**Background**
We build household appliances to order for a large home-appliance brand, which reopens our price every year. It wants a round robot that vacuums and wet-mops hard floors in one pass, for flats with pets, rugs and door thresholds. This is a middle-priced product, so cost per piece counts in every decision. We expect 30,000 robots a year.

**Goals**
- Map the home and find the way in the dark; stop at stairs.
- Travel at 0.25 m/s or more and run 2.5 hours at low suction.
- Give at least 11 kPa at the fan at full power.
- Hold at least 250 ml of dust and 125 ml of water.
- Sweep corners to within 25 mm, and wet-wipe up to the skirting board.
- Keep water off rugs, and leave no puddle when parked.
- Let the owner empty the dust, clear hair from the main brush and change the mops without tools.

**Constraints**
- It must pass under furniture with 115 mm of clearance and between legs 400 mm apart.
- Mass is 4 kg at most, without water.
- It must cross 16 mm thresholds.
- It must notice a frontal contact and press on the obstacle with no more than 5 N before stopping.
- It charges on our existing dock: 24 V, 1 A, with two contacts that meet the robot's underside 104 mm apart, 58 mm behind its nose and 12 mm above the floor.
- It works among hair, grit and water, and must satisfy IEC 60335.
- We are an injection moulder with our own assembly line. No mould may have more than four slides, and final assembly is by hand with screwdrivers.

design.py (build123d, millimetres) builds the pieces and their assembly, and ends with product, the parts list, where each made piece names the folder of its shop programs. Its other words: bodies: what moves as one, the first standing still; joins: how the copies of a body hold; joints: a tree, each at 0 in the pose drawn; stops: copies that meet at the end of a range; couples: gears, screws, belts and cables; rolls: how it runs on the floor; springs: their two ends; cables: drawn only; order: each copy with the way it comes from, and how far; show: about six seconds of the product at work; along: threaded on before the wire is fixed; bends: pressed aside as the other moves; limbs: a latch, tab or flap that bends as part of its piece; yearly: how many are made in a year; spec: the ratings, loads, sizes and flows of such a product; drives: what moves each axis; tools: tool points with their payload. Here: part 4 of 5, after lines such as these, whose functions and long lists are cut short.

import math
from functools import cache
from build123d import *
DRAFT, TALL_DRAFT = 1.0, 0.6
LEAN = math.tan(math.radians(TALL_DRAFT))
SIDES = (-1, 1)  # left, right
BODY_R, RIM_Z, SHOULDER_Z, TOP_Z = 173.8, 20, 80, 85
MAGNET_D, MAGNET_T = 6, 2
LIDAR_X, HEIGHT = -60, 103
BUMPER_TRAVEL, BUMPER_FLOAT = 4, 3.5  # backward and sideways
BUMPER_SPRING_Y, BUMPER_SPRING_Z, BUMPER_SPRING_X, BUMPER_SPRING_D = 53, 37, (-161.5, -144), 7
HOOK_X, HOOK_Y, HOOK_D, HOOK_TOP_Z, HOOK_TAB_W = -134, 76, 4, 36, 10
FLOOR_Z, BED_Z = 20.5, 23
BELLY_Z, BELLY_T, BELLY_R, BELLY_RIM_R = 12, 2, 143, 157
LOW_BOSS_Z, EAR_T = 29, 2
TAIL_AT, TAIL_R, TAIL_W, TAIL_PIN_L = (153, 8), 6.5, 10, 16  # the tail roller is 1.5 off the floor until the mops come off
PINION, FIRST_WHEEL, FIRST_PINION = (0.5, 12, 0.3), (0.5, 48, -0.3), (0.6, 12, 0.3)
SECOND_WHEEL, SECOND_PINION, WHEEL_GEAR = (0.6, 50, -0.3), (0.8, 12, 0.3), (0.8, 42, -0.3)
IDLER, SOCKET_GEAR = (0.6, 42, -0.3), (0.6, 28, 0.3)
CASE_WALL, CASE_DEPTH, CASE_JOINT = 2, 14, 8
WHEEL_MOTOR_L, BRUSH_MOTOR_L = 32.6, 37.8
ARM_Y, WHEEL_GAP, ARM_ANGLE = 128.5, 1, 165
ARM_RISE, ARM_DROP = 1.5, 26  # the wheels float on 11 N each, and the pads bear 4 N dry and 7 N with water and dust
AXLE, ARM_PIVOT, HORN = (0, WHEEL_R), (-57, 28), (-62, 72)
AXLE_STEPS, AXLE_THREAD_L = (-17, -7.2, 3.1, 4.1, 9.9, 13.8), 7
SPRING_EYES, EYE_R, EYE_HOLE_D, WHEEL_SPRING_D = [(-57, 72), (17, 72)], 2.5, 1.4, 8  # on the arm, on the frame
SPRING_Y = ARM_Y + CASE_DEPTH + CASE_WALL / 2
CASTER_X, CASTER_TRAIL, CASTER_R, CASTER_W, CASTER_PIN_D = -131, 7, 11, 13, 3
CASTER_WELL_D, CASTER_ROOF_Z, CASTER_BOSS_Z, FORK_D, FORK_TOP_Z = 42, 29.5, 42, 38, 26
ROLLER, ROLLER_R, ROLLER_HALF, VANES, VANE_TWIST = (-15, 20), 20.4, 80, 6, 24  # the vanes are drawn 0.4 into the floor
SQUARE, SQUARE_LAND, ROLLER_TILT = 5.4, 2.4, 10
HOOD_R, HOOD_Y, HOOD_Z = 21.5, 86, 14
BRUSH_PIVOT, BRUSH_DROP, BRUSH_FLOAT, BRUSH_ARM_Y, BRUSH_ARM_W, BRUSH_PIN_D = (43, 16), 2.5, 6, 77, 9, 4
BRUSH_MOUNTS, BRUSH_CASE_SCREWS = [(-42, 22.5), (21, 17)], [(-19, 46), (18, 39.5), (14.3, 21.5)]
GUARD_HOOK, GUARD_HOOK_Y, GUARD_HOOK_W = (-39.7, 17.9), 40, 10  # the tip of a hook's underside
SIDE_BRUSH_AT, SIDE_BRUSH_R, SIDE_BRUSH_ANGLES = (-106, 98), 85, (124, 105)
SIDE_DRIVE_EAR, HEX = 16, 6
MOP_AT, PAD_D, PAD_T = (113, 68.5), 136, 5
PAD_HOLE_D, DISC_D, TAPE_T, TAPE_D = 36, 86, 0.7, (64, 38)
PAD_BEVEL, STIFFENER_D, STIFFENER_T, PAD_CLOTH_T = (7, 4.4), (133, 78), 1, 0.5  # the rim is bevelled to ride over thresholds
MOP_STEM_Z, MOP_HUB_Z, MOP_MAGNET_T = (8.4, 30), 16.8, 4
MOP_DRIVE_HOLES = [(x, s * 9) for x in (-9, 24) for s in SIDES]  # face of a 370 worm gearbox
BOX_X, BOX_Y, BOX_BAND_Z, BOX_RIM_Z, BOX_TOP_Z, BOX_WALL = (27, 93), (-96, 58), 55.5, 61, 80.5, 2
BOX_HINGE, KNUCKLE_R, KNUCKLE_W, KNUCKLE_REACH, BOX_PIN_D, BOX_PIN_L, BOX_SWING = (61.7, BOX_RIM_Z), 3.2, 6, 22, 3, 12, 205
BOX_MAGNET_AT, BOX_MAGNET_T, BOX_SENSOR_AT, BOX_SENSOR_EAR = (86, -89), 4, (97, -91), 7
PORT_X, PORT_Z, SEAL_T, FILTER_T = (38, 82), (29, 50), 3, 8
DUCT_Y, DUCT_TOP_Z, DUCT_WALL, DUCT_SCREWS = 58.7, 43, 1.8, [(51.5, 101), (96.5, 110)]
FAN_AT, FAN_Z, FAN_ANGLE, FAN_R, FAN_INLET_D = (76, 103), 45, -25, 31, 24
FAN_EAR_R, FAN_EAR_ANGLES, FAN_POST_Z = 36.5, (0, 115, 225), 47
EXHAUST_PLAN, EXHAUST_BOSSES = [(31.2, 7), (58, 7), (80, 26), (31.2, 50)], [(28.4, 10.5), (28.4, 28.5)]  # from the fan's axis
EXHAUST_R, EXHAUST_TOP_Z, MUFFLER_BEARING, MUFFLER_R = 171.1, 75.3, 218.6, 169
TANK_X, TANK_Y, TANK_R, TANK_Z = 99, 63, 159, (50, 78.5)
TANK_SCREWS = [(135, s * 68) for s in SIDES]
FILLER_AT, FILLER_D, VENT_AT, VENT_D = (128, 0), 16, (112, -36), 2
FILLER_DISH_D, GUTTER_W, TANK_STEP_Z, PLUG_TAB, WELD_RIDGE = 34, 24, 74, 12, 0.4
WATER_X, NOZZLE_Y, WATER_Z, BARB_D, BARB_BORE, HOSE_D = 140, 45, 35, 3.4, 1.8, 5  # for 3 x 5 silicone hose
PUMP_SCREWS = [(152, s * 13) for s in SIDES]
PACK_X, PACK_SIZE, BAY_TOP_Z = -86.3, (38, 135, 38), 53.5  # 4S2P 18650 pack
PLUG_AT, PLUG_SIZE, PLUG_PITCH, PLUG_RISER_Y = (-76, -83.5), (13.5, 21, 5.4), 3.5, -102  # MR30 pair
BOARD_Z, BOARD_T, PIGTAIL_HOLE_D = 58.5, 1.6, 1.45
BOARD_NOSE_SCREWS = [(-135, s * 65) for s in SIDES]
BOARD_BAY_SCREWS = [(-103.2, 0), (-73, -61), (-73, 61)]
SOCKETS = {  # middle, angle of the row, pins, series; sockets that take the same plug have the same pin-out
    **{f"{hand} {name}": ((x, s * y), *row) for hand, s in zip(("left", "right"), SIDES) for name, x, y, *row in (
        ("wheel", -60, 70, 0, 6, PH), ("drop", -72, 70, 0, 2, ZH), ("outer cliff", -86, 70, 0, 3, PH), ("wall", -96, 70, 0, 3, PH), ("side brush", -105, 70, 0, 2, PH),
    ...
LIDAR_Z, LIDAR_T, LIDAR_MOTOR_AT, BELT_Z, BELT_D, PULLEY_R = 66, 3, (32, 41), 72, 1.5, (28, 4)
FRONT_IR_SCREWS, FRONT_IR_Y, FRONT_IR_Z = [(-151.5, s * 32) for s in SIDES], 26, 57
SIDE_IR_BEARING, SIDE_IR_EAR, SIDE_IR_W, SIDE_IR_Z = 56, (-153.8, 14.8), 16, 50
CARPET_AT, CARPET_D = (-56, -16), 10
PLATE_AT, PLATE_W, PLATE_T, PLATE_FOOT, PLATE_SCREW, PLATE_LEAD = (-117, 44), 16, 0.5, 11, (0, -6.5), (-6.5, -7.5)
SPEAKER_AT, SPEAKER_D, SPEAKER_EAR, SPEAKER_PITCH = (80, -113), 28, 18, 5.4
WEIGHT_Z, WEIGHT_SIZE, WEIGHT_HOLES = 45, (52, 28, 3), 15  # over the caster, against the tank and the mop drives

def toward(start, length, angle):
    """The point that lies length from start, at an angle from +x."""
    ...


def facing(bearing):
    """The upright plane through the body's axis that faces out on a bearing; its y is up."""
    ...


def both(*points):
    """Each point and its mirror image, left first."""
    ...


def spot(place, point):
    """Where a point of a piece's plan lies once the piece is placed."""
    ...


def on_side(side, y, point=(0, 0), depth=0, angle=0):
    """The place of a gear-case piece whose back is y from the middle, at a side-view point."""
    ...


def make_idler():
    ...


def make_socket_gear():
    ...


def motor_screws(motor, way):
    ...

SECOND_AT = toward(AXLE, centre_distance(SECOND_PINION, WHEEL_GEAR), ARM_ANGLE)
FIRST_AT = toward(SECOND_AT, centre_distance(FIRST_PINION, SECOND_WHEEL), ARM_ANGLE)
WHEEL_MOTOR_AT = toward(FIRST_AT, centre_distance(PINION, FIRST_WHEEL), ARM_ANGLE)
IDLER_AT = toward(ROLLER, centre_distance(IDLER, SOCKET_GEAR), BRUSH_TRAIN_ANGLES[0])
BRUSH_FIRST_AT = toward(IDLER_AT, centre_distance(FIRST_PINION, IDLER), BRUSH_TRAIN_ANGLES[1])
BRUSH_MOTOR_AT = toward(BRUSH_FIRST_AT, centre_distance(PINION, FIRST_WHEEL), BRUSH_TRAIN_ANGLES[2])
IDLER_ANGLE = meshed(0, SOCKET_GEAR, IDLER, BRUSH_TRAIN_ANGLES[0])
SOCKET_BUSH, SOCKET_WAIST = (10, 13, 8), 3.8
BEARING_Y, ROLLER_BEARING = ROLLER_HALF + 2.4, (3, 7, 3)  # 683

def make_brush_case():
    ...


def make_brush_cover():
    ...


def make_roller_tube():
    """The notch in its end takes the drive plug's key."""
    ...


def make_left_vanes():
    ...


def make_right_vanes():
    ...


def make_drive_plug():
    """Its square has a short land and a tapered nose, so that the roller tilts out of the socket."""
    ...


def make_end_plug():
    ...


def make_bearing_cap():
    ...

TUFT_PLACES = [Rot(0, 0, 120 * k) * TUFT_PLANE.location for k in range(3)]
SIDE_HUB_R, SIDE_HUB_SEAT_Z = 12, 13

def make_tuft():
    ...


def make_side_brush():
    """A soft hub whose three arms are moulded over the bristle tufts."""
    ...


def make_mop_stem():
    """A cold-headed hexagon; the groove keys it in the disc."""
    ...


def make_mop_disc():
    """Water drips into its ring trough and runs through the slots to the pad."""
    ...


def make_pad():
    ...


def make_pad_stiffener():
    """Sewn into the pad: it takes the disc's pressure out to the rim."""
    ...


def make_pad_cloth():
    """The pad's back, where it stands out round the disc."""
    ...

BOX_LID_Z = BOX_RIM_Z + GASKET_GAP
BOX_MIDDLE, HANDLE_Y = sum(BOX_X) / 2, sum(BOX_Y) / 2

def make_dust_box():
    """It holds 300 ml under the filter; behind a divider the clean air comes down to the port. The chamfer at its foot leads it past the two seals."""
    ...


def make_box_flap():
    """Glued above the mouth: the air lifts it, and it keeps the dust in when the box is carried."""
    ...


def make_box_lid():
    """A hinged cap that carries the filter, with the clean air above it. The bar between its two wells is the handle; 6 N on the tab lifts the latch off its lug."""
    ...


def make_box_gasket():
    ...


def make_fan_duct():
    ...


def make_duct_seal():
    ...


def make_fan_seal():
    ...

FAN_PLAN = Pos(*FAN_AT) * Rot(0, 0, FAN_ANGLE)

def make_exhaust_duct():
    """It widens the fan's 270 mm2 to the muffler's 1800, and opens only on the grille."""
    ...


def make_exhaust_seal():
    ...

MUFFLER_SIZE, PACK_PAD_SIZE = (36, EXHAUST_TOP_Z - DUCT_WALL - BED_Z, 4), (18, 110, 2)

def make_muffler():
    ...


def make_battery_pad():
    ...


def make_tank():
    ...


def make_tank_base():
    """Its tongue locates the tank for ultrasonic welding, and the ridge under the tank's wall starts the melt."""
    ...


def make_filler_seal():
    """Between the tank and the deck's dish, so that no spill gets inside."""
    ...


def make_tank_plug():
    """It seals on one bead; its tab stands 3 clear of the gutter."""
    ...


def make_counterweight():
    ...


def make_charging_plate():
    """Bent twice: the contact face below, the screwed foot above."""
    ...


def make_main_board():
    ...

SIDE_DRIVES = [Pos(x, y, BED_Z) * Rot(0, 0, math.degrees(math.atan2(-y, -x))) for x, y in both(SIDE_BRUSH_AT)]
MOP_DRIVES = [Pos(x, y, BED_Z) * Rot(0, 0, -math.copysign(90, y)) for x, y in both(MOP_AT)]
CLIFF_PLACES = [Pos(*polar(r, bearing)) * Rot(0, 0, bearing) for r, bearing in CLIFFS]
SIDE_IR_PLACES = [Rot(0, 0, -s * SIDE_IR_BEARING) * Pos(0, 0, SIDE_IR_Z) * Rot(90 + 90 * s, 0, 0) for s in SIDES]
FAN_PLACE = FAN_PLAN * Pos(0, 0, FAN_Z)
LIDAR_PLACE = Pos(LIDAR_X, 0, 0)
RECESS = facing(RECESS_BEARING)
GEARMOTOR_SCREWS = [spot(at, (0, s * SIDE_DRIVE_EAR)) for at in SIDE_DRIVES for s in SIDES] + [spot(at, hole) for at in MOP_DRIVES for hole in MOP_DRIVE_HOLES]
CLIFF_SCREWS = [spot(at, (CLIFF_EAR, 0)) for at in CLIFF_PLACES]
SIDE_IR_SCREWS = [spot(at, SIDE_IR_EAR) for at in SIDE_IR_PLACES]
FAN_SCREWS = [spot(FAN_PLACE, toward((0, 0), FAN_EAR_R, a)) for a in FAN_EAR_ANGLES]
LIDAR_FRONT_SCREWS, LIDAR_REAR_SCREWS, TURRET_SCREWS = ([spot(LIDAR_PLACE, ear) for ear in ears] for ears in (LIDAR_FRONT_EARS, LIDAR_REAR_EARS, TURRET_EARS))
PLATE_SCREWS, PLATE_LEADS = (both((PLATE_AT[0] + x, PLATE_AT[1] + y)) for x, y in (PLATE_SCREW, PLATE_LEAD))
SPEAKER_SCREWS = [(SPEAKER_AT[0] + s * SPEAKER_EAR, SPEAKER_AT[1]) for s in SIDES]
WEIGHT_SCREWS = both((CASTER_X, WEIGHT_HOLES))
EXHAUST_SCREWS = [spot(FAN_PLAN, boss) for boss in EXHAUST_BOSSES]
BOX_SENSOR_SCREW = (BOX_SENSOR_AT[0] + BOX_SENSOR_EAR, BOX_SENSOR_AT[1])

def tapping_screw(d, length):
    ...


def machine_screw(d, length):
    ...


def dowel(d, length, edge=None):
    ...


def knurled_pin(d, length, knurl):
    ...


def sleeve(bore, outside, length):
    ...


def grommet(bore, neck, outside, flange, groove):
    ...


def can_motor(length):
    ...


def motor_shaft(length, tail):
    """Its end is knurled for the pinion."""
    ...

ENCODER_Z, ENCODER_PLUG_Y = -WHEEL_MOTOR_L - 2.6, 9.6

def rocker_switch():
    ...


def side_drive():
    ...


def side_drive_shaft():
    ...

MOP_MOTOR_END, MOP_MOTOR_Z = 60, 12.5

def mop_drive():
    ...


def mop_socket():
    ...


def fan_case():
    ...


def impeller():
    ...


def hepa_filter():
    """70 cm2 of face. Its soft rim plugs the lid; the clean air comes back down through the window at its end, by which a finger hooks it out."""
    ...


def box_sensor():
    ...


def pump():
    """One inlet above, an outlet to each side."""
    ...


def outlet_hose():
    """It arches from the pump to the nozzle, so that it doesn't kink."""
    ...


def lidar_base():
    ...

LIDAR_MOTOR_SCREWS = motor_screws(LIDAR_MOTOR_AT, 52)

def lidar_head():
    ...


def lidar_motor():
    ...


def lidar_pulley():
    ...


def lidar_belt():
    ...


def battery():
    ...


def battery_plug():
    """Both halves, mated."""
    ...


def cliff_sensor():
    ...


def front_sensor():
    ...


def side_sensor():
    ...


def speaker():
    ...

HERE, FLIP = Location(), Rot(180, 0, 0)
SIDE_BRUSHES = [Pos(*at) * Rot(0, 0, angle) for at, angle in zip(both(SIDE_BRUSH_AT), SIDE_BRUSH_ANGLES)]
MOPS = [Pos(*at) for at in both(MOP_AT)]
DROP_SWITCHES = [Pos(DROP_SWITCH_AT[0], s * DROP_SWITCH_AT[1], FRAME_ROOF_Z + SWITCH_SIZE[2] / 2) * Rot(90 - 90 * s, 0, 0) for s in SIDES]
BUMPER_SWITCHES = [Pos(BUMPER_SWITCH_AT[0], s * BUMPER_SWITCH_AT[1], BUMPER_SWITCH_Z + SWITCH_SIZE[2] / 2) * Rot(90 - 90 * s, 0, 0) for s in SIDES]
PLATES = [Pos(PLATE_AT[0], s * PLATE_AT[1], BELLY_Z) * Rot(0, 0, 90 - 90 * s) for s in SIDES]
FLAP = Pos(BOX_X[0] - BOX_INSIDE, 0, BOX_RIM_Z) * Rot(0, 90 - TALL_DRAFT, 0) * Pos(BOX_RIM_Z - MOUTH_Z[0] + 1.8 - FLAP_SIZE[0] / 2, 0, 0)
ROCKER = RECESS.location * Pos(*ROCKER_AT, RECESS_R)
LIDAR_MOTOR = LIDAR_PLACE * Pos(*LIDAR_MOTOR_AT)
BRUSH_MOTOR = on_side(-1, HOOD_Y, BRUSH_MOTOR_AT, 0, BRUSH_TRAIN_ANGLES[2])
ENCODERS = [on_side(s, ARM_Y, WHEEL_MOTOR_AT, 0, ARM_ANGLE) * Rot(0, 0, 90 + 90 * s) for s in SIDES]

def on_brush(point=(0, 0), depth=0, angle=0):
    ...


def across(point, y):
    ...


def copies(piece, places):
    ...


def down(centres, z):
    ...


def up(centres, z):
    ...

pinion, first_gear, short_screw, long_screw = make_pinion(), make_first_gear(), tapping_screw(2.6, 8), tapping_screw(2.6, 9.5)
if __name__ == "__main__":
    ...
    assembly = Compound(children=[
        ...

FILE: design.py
        on_brush() * make_brush_case(),  # Brush case-1
        on_brush() * make_brush_cover(),  # Brush cover-1
        *copies(tapping_screw(2.2, 13), [on_brush(point) * FLIP for point in BRUSH_CASE_SCREWS]),  # Brush case screw
        *copies(short_screw, [on_brush(point, CASE_WALL) for point in BRUSH_MOUNTS]),  # Brush mount screw
        BRUSH_MOTOR * can_motor(BRUSH_MOTOR_L),  # Brush motor-1
        on_brush(BRUSH_MOTOR_AT) * motor_shaft(BRUSH_MOTOR_L, 2.8),  # Brush motor shaft-1
        on_brush(IDLER_AT, 0, IDLER_ANGLE) * make_idler(),  # Idler-1
        on_brush(ROLLER) * make_socket_gear(),  # Socket gear-1
        on_brush(ROLLER) * sleeve(*SOCKET_BUSH),  # Socket bush-1
        on_side(-1, -ROLLER_HALF, ROLLER) * make_roller_tube(),  # Roller tube-1
        on_side(-1, 0, ROLLER) * make_left_vanes(),  # Left vanes-1
        on_side(1, 0, ROLLER) * make_right_vanes(),  # Right vanes-1
        on_side(-1, ROLLER_HALF, ROLLER) * make_drive_plug(),  # Drive plug-1
        on_side(1, ROLLER_HALF, ROLLER) * make_end_plug(),  # End plug-1
        on_side(1, ROLLER_HALF - 6, ROLLER) * knurled_pin(ROLLER_BEARING[0], 12, 7),  # Roller pin-1
        on_side(1, BEARING_Y, ROLLER) * sleeve(ROLLER_BEARING[0], 4.3, ROLLER_BEARING[2]),  # Bearing inner ring-1
        on_side(1, BEARING_Y, ROLLER) * sleeve(4.7, *ROLLER_BEARING[1:]),  # Bearing outer ring-1
        on_side(1, BEARING_Y, ROLLER) * make_bearing_cap(),  # Bearing cap-1
        *copies(side_drive(), SIDE_DRIVES),  # Side brush motor
        *copies(side_drive_shaft(), [at * Pos(0, 0, BED_Z) for at in SIDE_BRUSHES]),  # Side brush shaft
        *copies(make_side_brush(), SIDE_BRUSHES),  # Side brush
        *copies(make_tuft(), [at * tuft for at in SIDE_BRUSHES for tuft in TUFT_PLACES]),  # Tuft
        *copies(machine_screw(2.5, 6), up(both(SIDE_BRUSH_AT), SIDE_HUB_SEAT_Z - 2)),  # Side brush screw
        *copies(mop_drive(), MOP_DRIVES),  # Mop motor
        *copies(mop_socket(), [at * Pos(0, 0, BED_Z) for at in MOPS]),  # Mop socket
        *copies(dowel(MAGNET_D, MOP_MAGNET_T, 0.15), down(both(MOP_AT), MOP_STEM_Z[1])),  # Mop magnet
        *copies(machine_screw(3, 6), up(GEARMOTOR_SCREWS, FLOOR_Z)),  # Gearmotor screw
        *copies(make_mop_stem(), MOPS),  # Mop stem
        *copies(make_mop_disc(), MOPS),  # Mop disc
        *copies(sleeve(TAPE_D[1], TAPE_D[0], TAPE_T), down(both(MOP_AT), PAD_T + TAPE_T)),  # Hook tape
        *copies(sleeve(TAPE_D[1], TAPE_D[0], TAPE_T), down(both(MOP_AT), PAD_T)),  # Loop tape
        *copies(make_pad(), MOPS),  # Pad
        *copies(make_pad_stiffener(), down(both(MOP_AT), PAD_T)),  # Pad stiffener
        *copies(make_pad_cloth(), down(both(MOP_AT), PAD_T + STIFFENER_T)),  # Pad cloth
        HERE * make_dust_box(),  # Dust box-1
        HERE * make_box_lid(),  # Box lid-1
        *copies(knurled_pin(BOX_PIN_D, BOX_PIN_L, 5), [Pos(BOX_MIDDLE + s * KNUCKLE_REACH, *BOX_HINGE) * Rot(0, -90 * s, 0) for s in SIDES]),  # Box pin
        Pos(*BOX_MAGNET_AT, BED_Z + 0.2) * dowel(MAGNET_D, BOX_MAGNET_T, 0.15),  # Box magnet-1
        Pos(*BOX_SENSOR_AT) * box_sensor(),  # Box sensor-1
        Pos(*BOX_SENSOR_SCREW, LOW_BOSS_Z + EAR_T) * short_screw,  # Box sensor screw-1
        Pos(0, 0, BOX_RIM_Z) * make_box_gasket(),  # Box gasket-1
        FLAP * make_box_flap(),  # Box flap-1
        Pos(0, 0, BOX_LID_Z) * hepa_filter(),  # Filter-1
        HERE * make_fan_duct(),  # Fan duct-1
        *copies(short_screw, up(DUCT_SCREWS + EXHAUST_SCREWS, FLOOR_Z)),  # Duct screw
        Pos(0, DUCT_Y - LEAN * BED_Z) * Rot(90 - TALL_DRAFT, 0, 0) * make_duct_seal(),  # Duct seal-1
        Pos(*FAN_AT, DUCT_TOP_Z) * make_fan_seal(),  # Fan seal-1
        FAN_PLACE * fan_case(),  # Fan-1
        FAN_PLACE * impeller(),  # Impeller-1
        *copies(grommet(2.7, 6, 8, 2, 2), down(FAN_SCREWS, FAN_POST_Z)),  # Fan grommet
        *copies(tapping_screw(2.6, 13), down(FAN_SCREWS, FAN_POST_Z + 6)),  # Fan screw
        FAN_PLAN * make_exhaust_duct(),  # Exhaust duct-1
        FAN_PLAN * Pos(EXHAUST_PLAN[0][0] - LEAN * BED_Z) * Rot(0, TALL_DRAFT, 0) * Plane.YZ.offset(-SEAL_T).location * make_exhaust_seal(),  # Exhaust seal-1
        facing(MUFFLER_BEARING).location * Pos(0, BED_Z + MUFFLER_SIZE[1] / 2, MUFFLER_R - MUFFLER_SIZE[2]) * make_muffler(),  # Muffler-1
        HERE * make_tank(),  # Tank-1
        Pos(*VENT_AT, TANK_Z[1] - 2) * FLIP * dowel(8, 0.3, 0.05),  # Tank vent-1
        Pos(*FILLER_AT, TANK_STEP_Z) * make_filler_seal(),  # Filler seal-1
        HERE * make_tank_base(),  # Tank base-1
        Pos(*FILLER_AT, TANK_Z[1]) * make_tank_plug(),  # Tank plug-1
        *copies(short_screw, down(TANK_SCREWS, TANK_Z[0] + EAR_T)),  # Tank screw
        Pos(WATER_X, 0, 0) * pump(),  # Pump-1
        *copies(short_screw, down(PUMP_SCREWS, LOW_BOSS_Z + EAR_T)),  # Pump screw
        Pos(WATER_X, 0, WATER_Z + 4.3) * sleeve(3, HOSE_D, TANK_Z[0] - WATER_Z - 4.6),  # Inlet hose-1
        *copies(outlet_hose(), [Pos(WATER_X, 0, 0) * Rot(0, 0, 90 - 90 * s) for s in SIDES]),  # Outlet hose
        LIDAR_PLACE * lidar_base(),  # Lidar base-1
        LIDAR_PLACE * lidar_head(),  # Lidar head-1
        LIDAR_MOTOR * lidar_motor(),  # Lidar motor-1
        LIDAR_MOTOR * lidar_pulley(),  # Lidar pulley-1
        LIDAR_PLACE * Pos(0, 0, BELT_Z) * lidar_belt(),  # Lidar belt-1
        *copies(machine_screw(2, 4), [LIDAR_PLACE * at for at in down(LIDAR_MOTOR_SCREWS, LIDAR_Z + LIDAR_T - 1.5)]),  # Lidar motor screw
        *copies(short_screw, down(LIDAR_FRONT_SCREWS + LIDAR_REAR_SCREWS, LIDAR_Z + LIDAR_T)),  # Lidar screw
        Pos(0, 0, BOARD_Z) * make_main_board(),  # Main board-1
        *copies(tapping_screw(2.2, 6.5), down(BOARD_NOSE_SCREWS + BOARD_BAY_SCREWS, BOARD_Z + BOARD_T)),  # Board screw
        Pos(PACK_X, 0, BELLY_Z + BELLY_T) * battery(),  # Battery-1
        Pos(PACK_X, 0, BELLY_Z + BELLY_T + PACK_SIZE[2]) * make_battery_pad(),  # Battery pad-1
        Pos(0, 0, BELLY_Z + BELLY_T) * battery_plug(),  # Battery plug-1
        ROCKER * rocker_switch(),  # Main switch-1
        *copies(make_charging_plate(), PLATES),  # Charging plate
        *copies(short_screw, up(PLATE_SCREWS, FLOOR_Z - PLATE_T)),  # Plate screw
        *copies(cliff_sensor(), CLIFF_PLACES),  # Cliff sensor
        *copies(short_screw, down(CLIFF_SCREWS, LOW_BOSS_Z + EAR_T)),  # Cliff screw
        Pos(0, 0, FRONT_IR_Z) * front_sensor(),  # Front sensor-1
        *copies(side_sensor(), SIDE_IR_PLACES),  # Wall sensor
        *copies(short_screw, down(FRONT_IR_SCREWS, FRONT_IR_Z + 1) + down(SIDE_IR_SCREWS, SIDE_IR_Z + 1)),  # Sensor screw
        Pos(*CARPET_AT, FLOOR_Z - 1.5) * grommet(CARPET_D - 0.2, CARPET_D + 2.5, CARPET_D + 4.5, 1.5, BED_Z - FLOOR_Z),  # Carpet grommet-1
        Pos(*CARPET_AT, BELLY_Z + 1) * dowel(CARPET_D, 14, 0.5),  # Carpet sensor-1
        Pos(*SPEAKER_AT) * speaker(),  # Speaker-1
        *copies(short_screw, down(SPEAKER_SCREWS, LOW_BOSS_Z + EAR_T)),  # Speaker screw
        *copies(make_counterweight(), [Pos(CASTER_X, 0, WEIGHT_Z + k * WEIGHT_SIZE[2]) * Rot(0, 0, 90) for k in range(2)]),  # Counterweight
        *copies(tapping_screw(2.6, 13), down(WEIGHT_SCREWS, WEIGHT_Z + 2 * WEIGHT_SIZE[2])),  # Weight screw
    ])


# ---------------------------------------------------------------- product

UP, DOWN, NOSE, TAIL, LEFT, RIGHT = [0, 0, 1], [0, 0, -1], [-1, 0, 0], [1, 0, 0], [0, -1, 0], [0, 1, 0]
HANDS = [(1, -1, "left"), (2, 1, "right")]  # copy number, side, name
SHELL, INNER, GLOSS, WHITE = "#323234 plastic", "#232325 plastic", "#262629 plastic", "#ebe8dc plastic"
POM = "acetal (POM)"
BOX_LATCH_SWING, BOX_LATCH_ROOT_Z = 3.5, BOX_TOP_Z - BOX_WALL - 1


def each(name, count):
    return [f"{name}-{k + 1}" for k in range(count)]


def numbered(k, *names):
    return [f"{name}-{k}" for name in names]


def made(material, finish, *names, **more):
    return {name: {"folder": name.lower().replace(" ", "_"), "material": material, "finish": finish, **more} for name in names}


def standard(size, *names, **more):
    return {name: {"bought": size, **more} for name in names}


def unit(kind, *parts):
    """The parts (name, material, finish, grams, tapped holes) of one bought unit."""
    return {name: {"bought": kind, "material": material, "finish": finish, "grams": grams, **({"threads": holes[0]} if holes else {})} for name, material, finish, grams, *holes in parts}


def tapped(d, pitch, centres, z0, z1):
    return [{"male": False, "d": d, "pitch": pitch, "from": [x, y, z0], "to": [x, y, z1]} for x, y in centres]


def put(names, way=None, travel=40, **more):
    return {"put": [names] if isinstance(names, str) else names, **({"from": way, "travel": travel} if way else {}), **more}


def group(name, *steps):
    return {"group": name, "steps": list(steps)}


def hinge(name, on, at, axis, **more):
    return {"name": name, "type": "hinge", "on": on, "moves": name, "at": list(at), "axis": axis, **more}


def mesh(follower, driver, follower_gear, driver_gear, between):
    return {"follows": follower, "drive": driver, "ratio": -driver_gear[1] / follower_gear[1], "between": between}


MOTOR_HOLES = tapped(2.5, 0.45, motor_screws((0, 0), 0), 0, -4)
PIECES = {
    **made("ABS", SHELL, "Upper shell", "Top lid", "Key", "Bumper", "Turret"),
    **made("PC", GLOSS, "Front window", "Left window", "Right window"),  # black, infrared-passing
    **made("ABS", INNER, "Chassis", "Bottom cover", "Bumper strip", "Left frame", "Right frame", "Left arm", "Right arm", "Left arm cover", "Right arm cover", "Wheel hub",
           "Brush housing", "Brush case", "Brush cover", "Fan duct", "Exhaust duct"),
    **made("ABS", "#55585c plastic", "Guard", "Mop disc", "Box lid"),
    **made("ABS", "clear", "Dust box", "Tank", "Tank base"),  # the clear grade, MABS
    **made(POM, WHITE, "First gear", "Wheel gear", "Socket gear", "Bearing cap"),
    **made(POM, INNER, "Caster roller", "Tail roller"),
    **made("PP", "white plastic", "Pad stiffener"),
    **made("PA6", "#d9cfa8 plastic", "Second gear", "Idler", "Drive plug", "End plug"),
    **made("PA6", INNER, "Caster fork"),
    **made("TPE", "black rubber", "Tyre", "Side brush"),
    **made("TPE", "#d2491f rubber", "Left vanes", "Right vanes"),
    **made("rubber EPDM", "black rubber", "Guard lip", "Box flap"),
    **made("silicone", "grey rubber", "Bellows", "Tank plug"),
    **made("foam", "dark grey foam", "Box gasket", "Duct seal", "Fan seal", "Exhaust seal", "Filler seal", "Muffler", "Battery pad"),
    **made("fabric", "#d8d8d8 fabric", "Pad", "Pad cloth"),
    **made("brass C360", "brass", "Pinion"),
    **made("brass C260", "nickel", "Charging plate"),
    **made("free-cutting steel 11SMnPb30", "steel", "Axle", threads=tapped(2.5, 0.45, [(0, 0)], AXLE_STEPS[0], AXLE_STEPS[0] + AXLE_THREAD_L)),
    **made("cold-heading steel C10C", "nickel", "Caster stem"),
    **made("stainless steel 430", "steel", "Mop stem"),  # magnetic, and bears the wet
    **made("steel DC01", "zinc steel", "Counterweight"),
    **made("stainless steel 304", "steel", "Wheel spring", "Bumper spring"),
    **made("aluminium 6063-T6", "aluminium", "Roller tube"),
    **made("FR4", "green", "Main board"),
    **standard("TAPPING 2.6x8", "Turret screw", "Frame screw", "Brush mount screw", "Duct screw", "Tank screw", "Pump screw", "Lidar screw", "Plate screw", "Cliff screw",
               "Sensor screw", "Speaker screw", "Box sensor screw"),
    **standard("TAPPING 2.6x9.5", "Cover screw", "Shell screw"),
    **standard("TAPPING 2.6x13", "Fan screw", "Weight screw"),
    **standard("TAPPING 2.2x6.5", "Key screw", "Board screw"),
    **standard("TAPPING 2.2x9.5", "Strip screw"),
    **standard("TAPPING 2.2x13", "Switch screw", "Arm screw", "Brush case screw"),
    # Every machine screw comes with a thread-locking patch
    **standard("ISO7045 M2x4", "Lidar motor screw"),
    **standard("ISO7045 M2.5x5", "Motor screw"),
    **standard("ISO7045 M2.5x6", "Side brush screw"),
    **standard("ISO7045 M2.5x8", "Wheel screw"),
    **standard("ISO7045 M3x6", "Gearmotor screw"),
    **standard("ISO2338 2x14", "First pin"),
    **standard("ISO2338 3x14", "Second pin"),
    **standard("ISO2338 4x45", "Arm pin"),
    **standard("MAGNET 6x2", "Deck magnet", "Lid magnet"),
    **standard("MAGNET 6x4", "Mop magnet", "Box magnet"),
    **standard("NYLON M5", "Caster washer"),
    **standard("DIN6799 4", "Caster clip"),
    **standard("BEARING 683", "Bearing inner ring", "Bearing outer ring"),
    **unit("steel pin 3 x 12, knurled at one end", ("Roller pin", "steel", "steel", 0.7)),
    **unit("stainless pin 3 x 12, knurled at one end", ("Box pin", "stainless steel 304", "steel", 0.7)),
    **unit("stainless pin 3 x 16, knurled at one end", ("Tail pin", "stainless steel 304", "steel", 0.9)),
    **unit("steel pin 3 x 20, knurled at one end", ("Caster pin", "steel", "steel", 1.1)),
    **unit("snap-in rocker switch 21 x 15, 10 A", ("Main switch", "PA6", "black plastic", 4)),
    **unit("sintered bronze bush 6x9x10", ("Inner bush", "sintered bronze", "bronze", 2.4)),
    **unit("sintered bronze bush 4x7x4", ("Outer bush", "sintered bronze", "bronze", 0.7)),
    **unit("sintered bronze bush 10x13x8", ("Socket bush", "sintered bronze", "bronze", 2.9)),
    **unit("DC motor RS-365 14.4 V 4 W 4800 rpm with knurled shaft", ("Wheel motor", "steel", "zinc steel", 56, MOTOR_HOLES), ("Wheel motor shaft", "steel", "steel", 1.6)),
    **unit("DC motor RS-385 14.4 V 12 W 11000 rpm with knurled shaft and PTC stall protector", ("Brush motor", "steel", "zinc steel", 70, MOTOR_HOLES), ("Brush motor shaft", "steel", "steel", 1.6)),
    **unit("Hall encoder board for a 365 motor, 3.3 V, with JST PH socket", ("Encoder board", "FR4", "green plastic", 2.5)),
    **unit("eight-pole rubber-bonded encoder magnet 12 x 2.3 x 2.5", ("Encoder magnet", "rubber-bonded ferrite", "dark grey", 1.2)),
    **unit("side brush gear motor 14.4 V 1.5 W 50:1 180 rpm with PTC stall protector", ("Side brush motor", "steel", "zinc steel", 40, tapped(3, 0.5, both((0, SIDE_DRIVE_EAR)), 0, 6)),
           ("Side brush shaft", "steel", "steel", 4, tapped(2.5, 0.45, [(0, 0)], SIDE_HUB_SEAT_Z - BED_Z, SIDE_HUB_SEAT_Z - BED_Z + 6))),
    **unit("worm gear motor 370 14.4 V 6 W 40:1 180 rpm with sealed hex socket and PTC stall protector", ("Mop motor", "steel", "zinc steel", 125, tapped(3, 0.5, MOP_DRIVE_HOLES, 0, 6)),
           ("Mop socket", "brass", "brass", 13)),
    **unit("brushless fan motor 14.4 V 55 W 56000 rpm 13 kPa with volute, impeller and driver", ("Fan", "PBT-GF30", "white plastic", 125), ("Impeller", "PBT-GF30", "grey plastic", 25)),
    **unit("360 degree triangulation lidar 5 V 1.5 W", ("Lidar base", "PC", "black plastic", 65), ("Lidar head", "PC", "black plastic", 65)),
    **unit("DC motor RF-300 5 V 0.3 W with pulley", ("Lidar motor", "steel", "zinc steel", 21, tapped(2, 0.4, motor_screws((0, 0), 52), LIDAR_Z, LIDAR_Z - 3.5)),
           ("Lidar pulley", POM, WHITE, 0.5)),
    **unit("round rubber belt 65 x 1.5", ("Lidar belt", "rubber", "black rubber", 0.5)),
    **unit("micro peristaltic water pump 5 V 1 W 6 ml/min with twin outlet", ("Pump", "PP", "white plastic", 16)),
    **unit("self-adhesive waterproof vent membrane 8", ("Tank vent", "fabric", "white fabric", 0.02)),
    **unit("silicone hose 3 x 5, 10 long", ("Inlet hose", "silicone", "white rubber", 0.2)),
    **unit("silicone hose 3 x 5, 49 long", ("Outlet hose", "silicone", "white rubber", 0.7)),
    **unit("lithium-ion battery pack 4S2P 14.4 V 6800 mAh with protection board and thermistor", ("Battery", "PVC", "#1f6fd0 plastic", 410)),
    **unit("MR30 three-pole plug pair 15 A", ("Battery plug", "PA6", "yellow plastic", 3)),
    **unit("subminiature lever microswitch 1 A", ("Microswitch", "PBT-GF30", "black plastic", 1.5), ("Switch lever", "stainless spring steel 301", "steel", 0.2)),
    **unit("Hall switch 3.3 V with lead", ("Box sensor", "PC", "black plastic", 1)),
    **unit("infrared cliff sensor 3.3 V", ("Cliff sensor", "PC", "black plastic", 2.5)),
    **unit("infrared obstacle and dock sensor 3.3 V", ("Front sensor", "PC", "black plastic", 8)),
    **unit("infrared wall sensor 3.3 V", ("Wall sensor", "PC", "black plastic", 2.5)),
    **unit("ultrasonic carpet sensor 300 kHz 3.3 V", ("Carpet sensor", "aluminium", "aluminium", 2.5)),
    **unit("rubber grommet 10 x 12.5", ("Carpet grommet", "rubber", "black rubber", 0.5)),
    **unit("rubber grommet 2.7 x 6 with flanged steel sleeve", ("Fan grommet", "rubber", "black rubber", 0.6)),
    **unit("speaker 28 mm 8 ohm 1 W", ("Speaker", "ABS", "black plastic", 8)),
    **unit("pleated HEPA filter cassette 150 x 62 x 8 with mesh and soft rim", ("Filter", "felt", "white", 22)),
    **unit("hook and loop tape ring 64 x 38", ("Hook tape", "fabric", "black fabric", 0.8), ("Loop tape", "fabric", "white fabric", 0.8)),
    **unit("nylon bristle tuft 2.4 x 59", ("Tuft", "PA6", "black plastic", 0.2)),
}
for thin in ("Switch lever", "Tuft"):
    PIECES[thin]["flexible"] = True

BODIES = {
    "chassis": ["Chassis-1"],
    "bumper": [*numbered(1, "Bumper", "Bumper strip", "Front window", "Left window", "Right window"), *each("Strip screw", 4)],
    "top lid": ["Top lid-1", *each("Lid magnet", 4)],
    "dust box": [*numbered(1, "Dust box", "Box gasket", "Box flap", "Box magnet"), *each("Box pin", 2)],
    "box lid": numbered(1, "Box lid", "Filter"),
    "tail roller": ["Tail roller-1"],
    "caster": numbered(1, "Caster fork", "Caster stem", "Caster clip", "Caster pin", "Caster washer"),
    "caster roller": ["Caster roller-1"],
    "brush unit": [*numbered(1, "Brush housing", "Guard", "Guard lip", "Bellows", "Brush case", "Brush cover", "Brush motor", "Socket bush", "Bearing outer ring", "Bearing cap"),
                   *each("Brush case screw", 3), *each("Brush mount screw", 2), "Motor screw-5", "Motor screw-6", "First pin-3", "Second pin-3"],
    "roller": numbered(1, "Roller tube", "Left vanes", "Right vanes", "Drive plug", "End plug", "Roller pin", "Bearing inner ring", "Socket gear"),
    "idler": ["Idler-1"],
    "brush gear": ["First gear-3"],
    "brush rotor": ["Brush motor shaft-1", "Pinion-3"],
    "lidar": ["Lidar head-1"],
    "lidar rotor": ["Lidar pulley-1"],
    "fan": ["Impeller-1"],
}
JOINTS = [
    {"name": "bumper", "type": "slide", "on": "chassis", "moves": "bumper", "at": [HOOK_X, 0, BED_Z], "axis": TAIL, "range": [0, BUMPER_TRAVEL]},  # it also floats sideways and yaws about either hook
    {"name": "top lid", "type": "slide", "on": "chassis", "moves": "top lid", "at": [0, 0, TOP_Z], "axis": UP, "range": [0, 120], "loose": True},
    {"name": "dust box", "type": "slide", "on": "chassis", "moves": "dust box", "at": [BOX_MIDDLE, 0, BED_Z], "axis": UP, "range": [0, 110], "comes_out": True, "holds_by": "hand", "after": {"top lid": 120}},
    hinge("box lid", "dust box", (BOX_MIDDLE, *BOX_HINGE), NOSE, range=[0, BOX_SWING], holds_by=["Box lid-1", "Dust box-1"], after={"top lid": 120, "dust box": 110, "box latch": BOX_LATCH_SWING}),
    hinge("tail roller", "chassis", across(TAIL_AT, 0), RIGHT),
    hinge("caster", "chassis", (CASTER_X, 0, CASTER_ROOF_Z), UP),
    hinge("caster roller", "caster", (CASTER_X + CASTER_TRAIL, 0, CASTER_R), RIGHT),
    hinge("brush unit", "chassis", across(BRUSH_PIVOT, 0), RIGHT, range=[-BRUSH_DROP, BRUSH_FLOAT], lifted=True),
    hinge("roller", "brush unit", across(ROLLER, 0), RIGHT),
    *(hinge(name, "brush unit", across(at, -HOOD_Y - CASE_JOINT), RIGHT) for name, at in (("idler", IDLER_AT), ("brush gear", BRUSH_FIRST_AT), ("brush rotor", BRUSH_MOTOR_AT))),
    hinge("lidar", "chassis", (LIDAR_X, 0, BELT_Z), UP),
    hinge("lidar rotor", "chassis", (*spot(LIDAR_MOTOR, (0, 0)), BELT_Z), UP),
    hinge("fan", "chassis", (*FAN_AT, FAN_Z + 25), UP),
]
COUPLES = [
    mesh("idler", "roller", IDLER, SOCKET_GEAR, ["Idler-1", "Socket gear-1"]),
    mesh("brush gear", "idler", FIRST_PINION, IDLER, ["First gear-3", "Idler-1"]),
    mesh("brush rotor", "brush gear", PINION, FIRST_WHEEL, ["Pinion-3", "First gear-3"]),
    {"follows": "lidar rotor", "drive": "lidar", "between": ["Lidar pulley-1", "Lidar head-1"], "belt": "Lidar belt-1"},
]
DRIVES = [
    {"joint": "roller", "by": ["Brush motor-1", "Brush motor shaft-1"], "rated": 0.07, "peak": 0.3, "speed": 7200},
    {"joint": "lidar", "by": ["Lidar motor-1", "Lidar pulley-1"], "rated": 0.002, "peak": 0.008, "speed": 1980},
    {"joint": "fan", "by": ["Fan-1", "Impeller-1"], "rated": 0.007, "peak": 0.01, "speed": 336000},  # 13 kPa takes 130 m/s at the impeller's rim
]
STOPS = [
    {"joint": "bumper", "at": 0, "between": ["Bumper strip-1", "Chassis-1"]},
    {"joint": "bumper", "at": BUMPER_TRAVEL, "between": ["Bumper-1", "Chassis-1"]},
    {"joint": "dust box", "at": 0, "between": ["Dust box-1", "Chassis-1"]},
    {"joint": "box lid", "at": BOX_SWING, "between": ["Box lid-1", "Dust box-1"]},
    {"joint": "brush unit", "at": -BRUSH_DROP, "between": ["Brush housing-1", "Bottom cover-1"]},
    {"joint": "brush unit", "at": BRUSH_FLOAT, "between": ["Brush housing-1", "Chassis-1"]},
]
JOINS = [
    *([f"{window} window-1", "Bumper-1", "glue"] for window in ("Front", "Left", "Right")),
    *([magnet, "Upper shell-1", "glue"] for magnet in each("Deck magnet", 4)),
    *([magnet, "Top lid-1", "glue"] for magnet in each("Lid magnet", 4)),
    *([f"{a}-1", f"{b}-1", how] for a, b, how in (
        ("Caster stem", "Caster fork", "press"), ("Caster pin", "Caster fork", "press"), ("Guard", "Brush housing", "snap"), ("Guard lip", "Guard", "glue"),
        ("Bellows", "Brush housing", "press"), ("Socket bush", "Brush case", "press"), ("Left vanes", "Roller tube", "press"), ("Right vanes", "Roller tube", "press"),
        ("Drive plug", "Roller tube", "glue"), ("End plug", "Roller tube", "glue"), ("Roller pin", "End plug", "press"), ("Bearing inner ring", "Roller pin", "press"),
        ("Bearing outer ring", "Bearing cap", "press"), ("Box magnet", "Dust box", "glue"), ("Box gasket", "Dust box", "glue"), ("Filter", "Box lid", "press"),
        ("Box flap", "Dust box", "glue"), ("Fan duct", "Chassis", "glue"), ("Tank vent", "Tank", "glue"), ("Filler seal", "Tank", "glue"), ("Tail pin", "Bottom cover", "press"),
        ("Exhaust seal", "Exhaust duct", "glue"),
        ("Duct seal", "Fan duct", "glue"), ("Fan seal", "Fan duct", "glue"), ("Muffler", "Exhaust duct", "glue"), ("Tank", "Tank base", "weld"), ("Tank plug", "Tank", "press"),
        ("Inlet hose", "Pump", "press"), ("Inlet hose", "Tank base", "press"), ("Battery pad", "Battery", "glue"), ("Main switch", "Chassis", "snap"),
        ("Carpet grommet", "Chassis", "press"), ("Carpet sensor", "Carpet grommet", "press"))),
    ["Pinion-3", "Brush motor shaft-1", "press"],
    *([pin, "Dust box-1", "press"] for pin in each("Box pin", 2)),
]
BENDS = [["Bellows-1", "Dust box-1"], ["Bellows-1", "Chassis-1"], ["Duct seal-1", "Dust box-1"], ["Box gasket-1", "Box lid-1"], ["Box gasket-1", "Filter-1"]]
SPRINGS, MODULES = [], []

for k, s, hand in HANDS:
    arm, cover, frame = (f"{hand.title()} {name}-1" for name in ("arm", "arm cover", "frame"))
    out, inward, tufts = [0, s, 0], [0, -s, 0], each("Tuft", 6)[3 * k - 3:3 * k]
    arm_screws, motor_fixings = each("Arm screw", 6)[k - 1::2], each("Motor screw", 4)[k - 1::2]
    BODIES |= {
        f"{hand} arm": [arm, cover, *arm_screws, *motor_fixings, *numbered(k, "Wheel motor", "Encoder board", "First pin", "Second pin", "Inner bush", "Outer bush")],
        f"{hand} wheel": numbered(k, "Axle", "Wheel gear", "Wheel hub", "Tyre", "Wheel screw"),
        f"{hand} second gear": numbered(k, "Second gear"),
        f"{hand} first gear": numbered(k, "First gear"),
        f"{hand} rotor": numbered(k, "Wheel motor shaft", "Pinion", "Encoder magnet"),
        f"{hand} side brush": [*numbered(k, "Side brush shaft", "Side brush", "Side brush screw"), *tufts],
        f"{hand} mop": numbered(k, "Mop socket", "Mop magnet", "Mop stem", "Mop disc", "Hook tape", "Loop tape", "Pad", "Pad stiffener", "Pad cloth"),
    }
    JOINTS += [
        hinge(f"{hand} arm", "chassis", across(ARM_PIVOT, s * ARM_Y), RIGHT, range=[-ARM_RISE, ARM_DROP], lifted=True),
        *(hinge(f"{hand} {name}", f"{hand} arm", across(at, s * (ARM_Y + CASE_JOINT)), RIGHT)
          for name, at in (("wheel", AXLE), ("second gear", SECOND_AT), ("first gear", FIRST_AT), ("rotor", WHEEL_MOTOR_AT))),
        hinge(f"{hand} side brush", "chassis", (*both(SIDE_BRUSH_AT)[k - 1], BED_Z), UP),
        hinge(f"{hand} mop", "chassis", (*both(MOP_AT)[k - 1], BED_Z), UP),
    ]
    COUPLES += [
        mesh(f"{hand} second gear", f"{hand} wheel", SECOND_PINION, WHEEL_GEAR, numbered(k, "Second gear", "Wheel gear")),
        mesh(f"{hand} first gear", f"{hand} second gear", FIRST_PINION, SECOND_WHEEL, numbered(k, "First gear", "Second gear")),
        mesh(f"{hand} rotor", f"{hand} first gear", PINION, FIRST_WHEEL, numbered(k, "Pinion", "First gear")),
    ]
    DRIVES += [
        {"joint": f"{hand} wheel", "by": numbered(k, "Wheel motor", "Wheel motor shaft"), "rated": 0.25, "peak": 0.75, "speed": 490},
        {"joint": f"{hand} side brush", "by": numbered(k, "Side brush motor", "Side brush shaft"), "rated": 0.04, "peak": 0.12, "speed": 1080},
        {"joint": f"{hand} mop", "by": numbered(k, "Mop motor", "Mop socket"), "rated": 0.15, "peak": 0.5, "speed": 1080},
    ]
    STOPS += [{"joint": f"{hand} arm", "at": at, "between": [arm, frame]} for at in (-ARM_RISE, ARM_DROP)]
    JOINS += [
        [f"Arm pin-{k}", frame, "press"], [f"Inner bush-{k}", arm, "press"], [f"Outer bush-{k}", cover, "press"], [f"Outlet hose-{k}", "Chassis-1", "press"],
        [f"Outlet hose-{k}", "Pump-1", "press"], *([f"Side brush-{k}", tuft, "overmould"] for tuft in tufts),
        *([*numbered(k, a, b), how] for a, b, how in (
            ("Pinion", "Wheel motor shaft", "press"), ("Encoder magnet", "Wheel motor shaft", "press"), ("Encoder board", "Wheel motor", "solder"), ("Tyre", "Wheel hub", "overmould"),
            ("Mop magnet", "Mop socket", "glue"), ("Mop stem", "Mop magnet", "magnet"), ("Mop disc", "Mop stem", "overmould"), ("Hook tape", "Mop disc", "glue"), ("Pad", "Loop tape", "sew"),
            ("Pad", "Pad stiffener", "sew"), ("Pad cloth", "Pad stiffener", "sew"))),
    ]
    SPRINGS += [
        {"copy": f"Wheel spring-{k}", "from": [f"{hand} arm", across(SPRING_EYES[0], s * SPRING_Y)], "to": ["chassis", across(SPRING_EYES[1], s * SPRING_Y)]},
        {"copy": f"Bumper spring-{k}", "from": ["bumper", [BUMPER_SPRING_X[0], s * BUMPER_SPRING_Y, BUMPER_SPRING_Z]], "to": ["chassis", [BUMPER_SPRING_X[1], s * BUMPER_SPRING_Y, BUMPER_SPRING_Z]]},
    ]
    BENDS += [[f"Switch lever-{k}", "Bumper strip-1"], [f"Switch lever-{k + 2}", arm], *([tuft, part] for tuft in tufts for part in ("Guard-1", f"{hand.title()} vanes-1"))]
    MODULES += [  # tyre, side brush and mop disc are moulded over their inserts, not slid on
        group(f"{hand} arm cover", put(cover), put(f"Outer bush-{k}", inward, 15)),
        group(f"{hand} wheel", put(f"Wheel hub-{k}"), put(f"Tyre-{k}", out)),
        group(f"{hand} arm", put(arm), put(f"Inner bush-{k}", out), put(numbered(k, "Wheel motor", "Wheel motor shaft"), inward), put(motor_fixings, out),
              put(numbered(k, "Pinion", "First pin", "Second pin", "Axle"), out), put(numbered(k, "First gear", "Wheel gear"), out), put(f"Second gear-{k}", out),
              put(f"@{hand} arm cover", out), put(arm_screws, inward), put(f"Encoder board-{k}", inward), put(f"Encoder magnet-{k}", inward),
              put(f"@{hand} wheel", inward, 70), put(f"Wheel screw-{k}", inward)),
        group(f"{hand} module", put(frame), put(f"@{hand} arm", NOSE, 110, turn={"at": across(ARM_PIVOT, 0), "axis": RIGHT, "angle": 21}), put(f"Arm pin-{k}", out, 55),
              put(f"Wheel spring-{k}", UP), put(numbered(k + 2, "Microswitch", "Switch lever"), UP), put(each("Switch screw", 8)[2 * k + 2:2 * k + 4], UP)),
        group(f"{hand} side brush", put(tufts), put(f"Side brush-{k}", UP)),
        group(f"{hand} pad", put(f"Pad-{k}"), put(f"Pad stiffener-{k}", UP), put(f"Pad cloth-{k}", UP)),
        group(f"{hand} mop", put(f"Mop stem-{k}"), put(f"Mop disc-{k}", DOWN), put(numbered(k, "Hook tape", "Loop tape"), DOWN), put(f"@{hand} pad", DOWN)),
    ]

ORDER = [
    *MODULES,
    group("roller", put("Roller tube-1"), put("Left vanes-1", LEFT, 90), put("Right vanes-1", RIGHT, 90), put("Drive plug-1", LEFT), put("End plug-1", RIGHT), put("Roller pin-1", RIGHT),
          put(["Bearing inner ring-1", "Bearing outer ring-1"], RIGHT), put("Bearing cap-1", RIGHT)),
    group("brush drive", put("Brush case-1"), put("Socket bush-1", LEFT), put(["Brush motor-1", "Brush motor shaft-1"], RIGHT), put(["Motor screw-5", "Motor screw-6"], LEFT),
          put(["Pinion-3", "First pin-3", "Second pin-3", "Socket gear-1"], LEFT), put("First gear-3", LEFT), put("Idler-1", LEFT), put("Brush cover-1", LEFT),
          put(each("Brush case screw", 3), RIGHT)),
    group("brush unit", put("Brush housing-1"), put("@brush drive", LEFT, 60), put(each("Brush mount screw", 2), LEFT), put("Bellows-1", TAIL)),
    group("guard", put("Guard-1"), put("Guard lip-1", DOWN)),
    group("caster", put("Caster fork-1"), put("Caster stem-1", DOWN), put("Caster washer-1", UP), put("Caster roller-1", DOWN), put("Caster pin-1", LEFT)),
    group("fan", put(["Fan-1", "Impeller-1"]), put(each("Fan grommet", 3), UP)),
    group("tank", put("Tank-1"), put("Tank vent-1", DOWN), put("Tank base-1", DOWN), put("Filler seal-1", UP)),
    group("exhaust", put("Exhaust duct-1"), put("Exhaust seal-1", [round(v, 4) for v in (*toward((0, 0), -1, FAN_ANGLE), 0)]), put("Muffler-1", DOWN, 60)),
    group("bottom cover", put("Bottom cover-1"), put("Tail roller-1", DOWN), put("Tail pin-1", LEFT)),
    group("pump", put("Pump-1"), put("Outlet hose-1", LEFT), put("Outlet hose-2", RIGHT), put("Inlet hose-1", UP)),
    group("lidar", put(["Lidar base-1", "Lidar head-1"]), put(["Lidar motor-1", "Lidar pulley-1"], DOWN), put(each("Lidar motor screw", 2), UP), put("Lidar belt-1", in_place="wound")),
    group("shell", put("Upper shell-1"), put(each("Deck magnet", 4), UP), put("Key-1", DOWN), put(each("Key screw", 2), DOWN)),
    group("bumper", put("Bumper-1"), put("Front window-1", TAIL), put("Left window-1", RIGHT), put("Right window-1", LEFT)),
    group("battery", put("Battery-1"), put("Battery pad-1", UP)),
    group("box lid", put("Box lid-1"), put("Filter-1", DOWN)),
    group("dust box", put("Dust box-1"), put("Box magnet-1", DOWN), put("Box flap-1", path=[[10, 0, 0], [0, 0, 60]]), put("Box gasket-1", UP),
          put("@box lid", UP, turn={"at": [BOX_MIDDLE, *BOX_HINGE], "axis": NOSE, "angle": 30}), put("Box pin-1", NOSE), put("Box pin-2", TAIL)),
    group("top lid", put("Top lid-1"), put(each("Lid magnet", 4), DOWN)),
    put("Chassis-1"),
    put("Main switch-1", [round(v, 4) for v in RECESS.z_dir]),
    *(put(numbered(k, "Mop motor", "Mop socket"), UP, 70) for k in (1, 2)),
    *(put(numbered(k, "Side brush motor", "Side brush shaft"), UP, 70) for k in (1, 2)),
    put(each("Gearmotor screw", len(GEARMOTOR_SCREWS)), DOWN), put(each("Mop magnet", 2), DOWN),
    put("Fan duct-1", UP, 70), put("@exhaust", UP, 70), put(each("Duct screw", 4), DOWN), put("Duct seal-1", LEFT), put("Fan seal-1", UP), put("@fan", UP, 50), put(each("Fan screw", 3), UP),
    put("@pump", UP, 60), put(each("Pump screw", 2), UP), put("@tank", UP, 50), put(each("Tank screw", 2), UP),
    put(["Speaker-1", "Box sensor-1"], UP, 60), put([*each("Speaker screw", 2), "Box sensor screw-1"], UP, 60),
    put("@caster", DOWN, 50), put("Caster clip-1", NOSE, 12), put("Counterweight-1", UP), put("Counterweight-2", UP), put(each("Weight screw", 2), UP),
    put("Carpet grommet-1", UP, 60), put("Carpet sensor-1", UP, 70), put(each("Cliff sensor", 4), UP, 70), put(each("Cliff screw", 4), UP, 60),
    *(put(numbered(k, "Microswitch", "Switch lever"), UP, 60) for k in (1, 2)), put(each("Switch screw", 4), UP, 60),
    put("@left module", UP, 85), put("@right module", UP, 85), put(each("Frame screw", 6), DOWN),
    put(["Front sensor-1", *each("Wall sensor", 2)], UP), put(each("Sensor screw", 4), UP),
    # Every lead is plugged in, or passed down through the floor, before the shell closes; the assembly nest holds the brush unit up until then
    put(each("Charging plate", 2), DOWN), put(each("Plate screw", 2), DOWN), put("@brush unit", DOWN, 80),
    put("Main board-1", UP), put(each("Board screw", 5), UP),
    put("@lidar", UP, 50), put(each("Lidar screw", 4), UP), put("Turret-1", UP), put(each("Turret screw", 2), UP),
    put("@shell", UP, 90), put(each("Shell screw", 6), DOWN, 70), put("Tank plug-1", UP),
    put(each("Bumper spring", 2), NOSE), put("@bumper", NOSE, 180), put("Bumper strip-1", DOWN), put(each("Strip screw", 4), DOWN),
    put("@battery", DOWN, 60), put("Battery plug-1", DOWN), put("@bottom cover", DOWN), put(each("Cover screw", 8), DOWN),
    put("@roller", turn={"at": across(ROLLER, -HOOD_Y - 1.4), "axis": NOSE, "angle": ROLLER_TILT}, path=[[0, *(round(v, 2) for v in toward((0, 0), 7, -ROLLER_TILT))], [0, 0, -50]]),
    put("@guard", turn={"at": across(GUARD_HOOK, 0), "axis": RIGHT, "angle": 20}, path=[[-1.9, 0, 0], [0, 0, -40]]),
    put("@left side brush", DOWN), put("@right side brush", DOWN), put(each("Side brush screw", 2), DOWN), put("@left mop", DOWN), put("@right mop", DOWN),
    put("@dust box", UP, 80), put("@top lid", UP),
]


def lead(d, finish, corners, starts_on="chassis"):
    """Straight runs from corner to corner; each bend has three diameters of radius."""
    points = [Vector(c) for c in corners]
    ways = [(b - a).normalized() for a, b in zip(points, points[1:])]
    through = [(points[0], ways[0])]
    for corner, way_in, way_out in zip(points[1:], ways, ways[1:]):
        reach = 3 * d * math.tan(math.radians(way_in.get_angle(way_out)) / 2)
        through += [(corner - way_in * reach, way_in), (corner + way_out * reach, way_out)]
    through.append((points[-1], ways[-1]))
    return {"d": d, "finish": finish,
            "through": [[starts_on if k < 3 else "chassis", [round(v, 2) for v in at], [round(v, 3) for v in way]] for k, (at, way) in enumerate(through)]}


def cable(d, finish, socket, z, *corners, pin=0, **more):
    """A lead from a terminal to a socket, into which it drops from the height z."""
    middle, angle, _, (pitch, height) = SOCKETS[socket]
    end = toward(middle, pin * pitch, angle)
    return lead(d, finish, (*corners, (*end, z), (*end, BOARD_Z + BOARD_T + height)), **more)


def twin(socket, z, terminals, first_run, *corners, d=1.1, **more):
    """A red and a black wire that leave two terminals and run side by side, to a socket's first two pins."""
    between = 1 - SOCKETS[socket][2] / 2
    return [cable(d, finish, socket, z, terminal, Vector(terminal) + first_run, *(Vector(c) + Vector(1, 1, 1) * 0.45 * d * s for c in corners), pin=between + s / 2, **more)
            for s, terminal, finish in zip(SIDES, terminals, ("red plastic", "black plastic"))]


def at_place(place, *point):
    return (place * Pos(*point)).position


# Supply rails
#   VBAT 14.4 V, 10 A: the pack through its protection board, its plug, a 10 A fuse and the main switch, which cuts every drive off the pack.
#     6.4 A flow at full suction; were every drive to stall at once, 13 A would flow for the 0.1 s in which the controller cuts them
#   +5V 2 A: step-down converter from VBAT, which stops under 12 V, so that a flat pack feeds nothing; +3V3 0.6 A: linear regulator from +5V
#   NAV 5 V, 0.7 A: switched from +5V for the lidar and, through a regulator, the Linux module (128 MB) that maps and carries the Wi-Fi; off in standby
#   DOCK 24 V, 1 A: through the two plates and a diode to a CN3704 charger, which needs no controller: 0.2 A into a flat pack, then 1.3 A,
#     then 16.8 V within 1%, by the pack's thermistor; it feeds the pack ahead of the main switch
# Loads, each on the socket of its name
#   wheels, limited to 0.7 A each: DRV8870 bridges; their encoders on +3V3 to two timers
#   roller 3 A (XH socket), mops 1.5 A, side brushes 0.6 A peak on VBAT, each with its PTC; pump and lidar motor 0.3 A on +5V: low-side MOSFETs with flywheel diodes
#   the left side brush and the left mop have their leads the other way round at the motor, so that each turns against the right one
#   wheels, roller, mops and side brushes each have a shunt, which the controller reads through a multiplexer to find a jam
#   fan 3.8 A on VBAT: its own driver, with a speed and a tacho wire; lidar 0.3 A on NAV: a UART to the Linux module
#   cliff, wall, front and carpet sensors on +3V3: analogue inputs; bumper and drop switches, dust box sensor: pulled-up inputs; speaker: PAM8302 on +5V
# Plugs, one kind to each pin-out, so that no lead fits a socket that harms it
#   PH 2 side brushes and mops, PH 3 cliff, wall, carpet and box sensors, PH 4 front sensor, PH 6 wheels; XH 2 roller, XH 6 fan; PicoBlade 2 speaker
#   ZH 2 bumper and drop switches, ZH 3 pump and lidar motor (third way empty), ZH 4 lidar; EH 2 charging plates, each lead in the way of its own pole
LOW_LANE, MIDDLE_LANE, HIGH_LANE = 72, 74, 76.2  # heights under the deck
BOX_LANE_X, FRAME_LANE_X, NOSE_LANE_X = 95.5, (34, -42), -145  # behind the dust box, over the left wheel, before the board
SIGNAL = "grey plastic"


def over_left_wheel(y):
    return [(x, y, HIGH_LANE) for x in FRAME_LANE_X]


def past_latch(y):
    """Outside the dust box's latch, and on over the left wheel."""
    return [(BOX_LANE_X - 20, y - 3.5, HIGH_LANE), (BOX_MIDDLE - 17, y - 3.5, HIGH_LANE), *over_left_wheel(y)]


def past_duct(y):
    return [(BOX_LANE_X, y, LOW_LANE), (FRAME_LANE_X[1], y, LOW_LANE)]


CABLES = [
    *twin("switch", HIGH_LANE, [at_place(ROCKER, -3.5 * s, 2.4, -15) for s in SIDES], (0, 0, 24), (34, -135, HIGH_LANE), *over_left_wheel(-117.3), (-94, -88, HIGH_LANE), d=1.8),
    *twin("speaker", HIGH_LANE, [(SPEAKER_AT[0] + 3 * s, SPEAKER_AT[1] - 10, LOW_BOSS_Z + EAR_T) for s in SIDES], (0, 0, 10), (84, -120, 66), *past_latch(-112.2), d=1),
    cable(1.6, SIGNAL, "box", HIGH_LANE, (*BOX_SENSOR_AT, LOW_BOSS_Z + 5), (*BOX_SENSOR_AT, 44), (97, -113, 52), (97, -113, HIGH_LANE), *past_latch(-109.6)),
    *twin("roller", MIDDLE_LANE, [at_place(BRUSH_MOTOR, 11 * s, 0, -BRUSH_MOTOR_L - 5) for s in SIDES], (0, 6, 0), (-22, -36, 60), (-30, -43, 64), (-36, -52, MIDDLE_LANE), d=1.3, starts_on="brush unit"),
    *twin("pump", LOW_LANE, [(WATER_X + 23, 3 * s, 41.5) for s in SIDES], (0, 0, 5), (146, 5.5, 46.5), (BOX_LANE_X, 2, 46.5), (BOX_LANE_X, 2, 62), (BOX_LANE_X, 72, 62), *past_duct(72)),
    *twin("lidar motor", MIDDLE_LANE, [at_place(LIDAR_MOTOR, s, 12.2, LIDAR_Z - 11) for s in SIDES], (0, 6, 0), (-28, 59, MIDDLE_LANE)),
    cable(2.6, "black rubber", "fan", HIGH_LANE, at_place(FAN_PLACE, -20.5, -6, 25.5), at_place(FAN_PLACE, -20.5, -30, 25.5), (-25, 84, HIGH_LANE)),
    cable(1.8, SIGNAL, "lidar", HIGH_LANE, (-40.3, 6, 63.5), (-40.3, 18, 63.5), (-44.5, 32, 63.5), (-44.5, 53, 63.5), (-44.5, 53, HIGH_LANE)),
    cable(1.6, SIGNAL, "carpet", HIGH_LANE, (*CARPET_AT, BELLY_Z + 15), (*CARPET_AT, 40), (-44, -32, 52), (-41, -44, 56), (-41, -44, HIGH_LANE)),
    cable(1.8, SIGNAL, "front", LOW_LANE, (-153, 24, FRONT_IR_Z + 7), (-153, 24, LOW_LANE)),
]
for pin, d, finish in ((-1, 1.8, "red plastic"), (0, 1.8, "black plastic"), (1, 1, SIGNAL)):  # the pack's two poles and its thermistor
    x, z, lane = PLUG_AT[0] + pin * PLUG_PITCH, BELLY_Z + BELLY_T + PLUG_SIZE[2] / 2, MIDDLE_LANE + 0.6
    CABLES += [lead(d, finish, [(x, -PACK_SIZE[1] / 2, z), (x, PLUG_AT[1] + PLUG_SIZE[1] / 2, z)]),
               cable(d, finish, "battery", lane, (x, PLUG_AT[1] - PLUG_SIZE[1] / 2, z), (x, PLUG_RISER_Y, z), (x, PLUG_RISER_Y, lane), (x - 11, -88, lane), pin=pin)]
for k, s, hand in HANDS:
    plug = at_place(ENCODERS[k - 1], 0, -ENCODER_PLUG_Y, ENCODER_Z - 5.6)
    inner_cliff, outer_cliff = (at_place(CLIFF_PLACES[n - k], 0, 0, LOW_BOSS_Z + 5) for n in (2, 4))
    wall, plate = at_place(SIDE_IR_PLACES[k - 1], -155, 0, 0), PLATE_LEADS[k - 1]
    mop_run = [(BOX_LANE_X, -102, 57), (BOX_LANE_X - 8, -110.5, HIGH_LANE), *past_latch(-107)] if s < 0 else [(BOX_LANE_X, 69, 57), *past_duct(69)]
    CABLES += [
        *(cable(d, finish, f"{hand} wheel", HIGH_LANE, *(Vector(c) + (dx, 0, 0) for c in (plug, plug - (0, 9 * s + dx * s, 0), (-34, (78 - dx) * s, 60 - dx), (-34, (76 - dx) * s, HIGH_LANE))),
                pin=pin, starts_on=f"{hand} arm") for d, finish, dx, pin in ((1.1, "red plastic", -2.8, -2.5), (1.1, "black plastic", -1.6, -1.5), (1.8, SIGNAL, 0, 1))),
        *twin(f"{hand} drop", LOW_LANE, [at_place(DROP_SWITCHES[k - 1], 12, y, s) for y in (0, -7.5)], (0, 0, 3.4), (-30, 100 * s, MIDDLE_LANE), d=0.9),
        *twin(f"{hand} bumper", LOW_LANE, [at_place(BUMPER_SWITCHES[k - 1], 12, y, s) for y in (0, -7.5)], (0, 0, 6), (-114, 80 * s, 52), (-114, 80 * s, LOW_LANE), d=0.9),
        *twin(f"{hand} side brush", LOW_LANE, [at_place(SIDE_DRIVES[k - 1], 8, 8 * way * s, 35) for way in SIDES], (0, 0, 14)),
        *twin(f"{hand} mop", mop_run[-1][2], [(MOP_AT[0] + 9 * way, 7 * s, BED_Z + MOP_MOTOR_Z + 1) for way in SIDES], (0, 0, 6),
              (BOX_LANE_X, 6 * s, 43), (BOX_LANE_X, 6 * s, 57), *mop_run),
        cable(1.6, SIGNAL, f"{hand} outer cliff", LOW_LANE, outer_cliff, (outer_cliff.X, outer_cliff.Y, LOW_LANE)),
        cable(1.6, SIGNAL, f"{hand} inner cliff", LOW_LANE, inner_cliff, inner_cliff + (0, 0, 5), (NOSE_LANE_X, 43 * s, 46), (NOSE_LANE_X, 43 * s, LOW_LANE)),
        cable(1.6, SIGNAL, f"{hand} wall", MIDDLE_LANE, wall + (0, 0, 6), (wall.X, wall.Y, MIDDLE_LANE)),
        cable(1.5, "red plastic" if s > 0 else "black plastic", f"{hand} dock", MIDDLE_LANE, (*plate, FLOOR_Z), (*plate, 52), (NOSE_LANE_X, 34 * s, 52), (NOSE_LANE_X, 34 * s, MIDDLE_LANE), pin=-s / 2),
    ]


def cleaning(roll, seconds):
    turns = 360 * seconds
    spins = {"left side brush": -turns, "right side brush": turns, "left mop": turns, "right mop": -turns, "roller": -2 * turns, "lidar": turns, "fan": 3 * turns}
    return {"roll": roll, **spins}
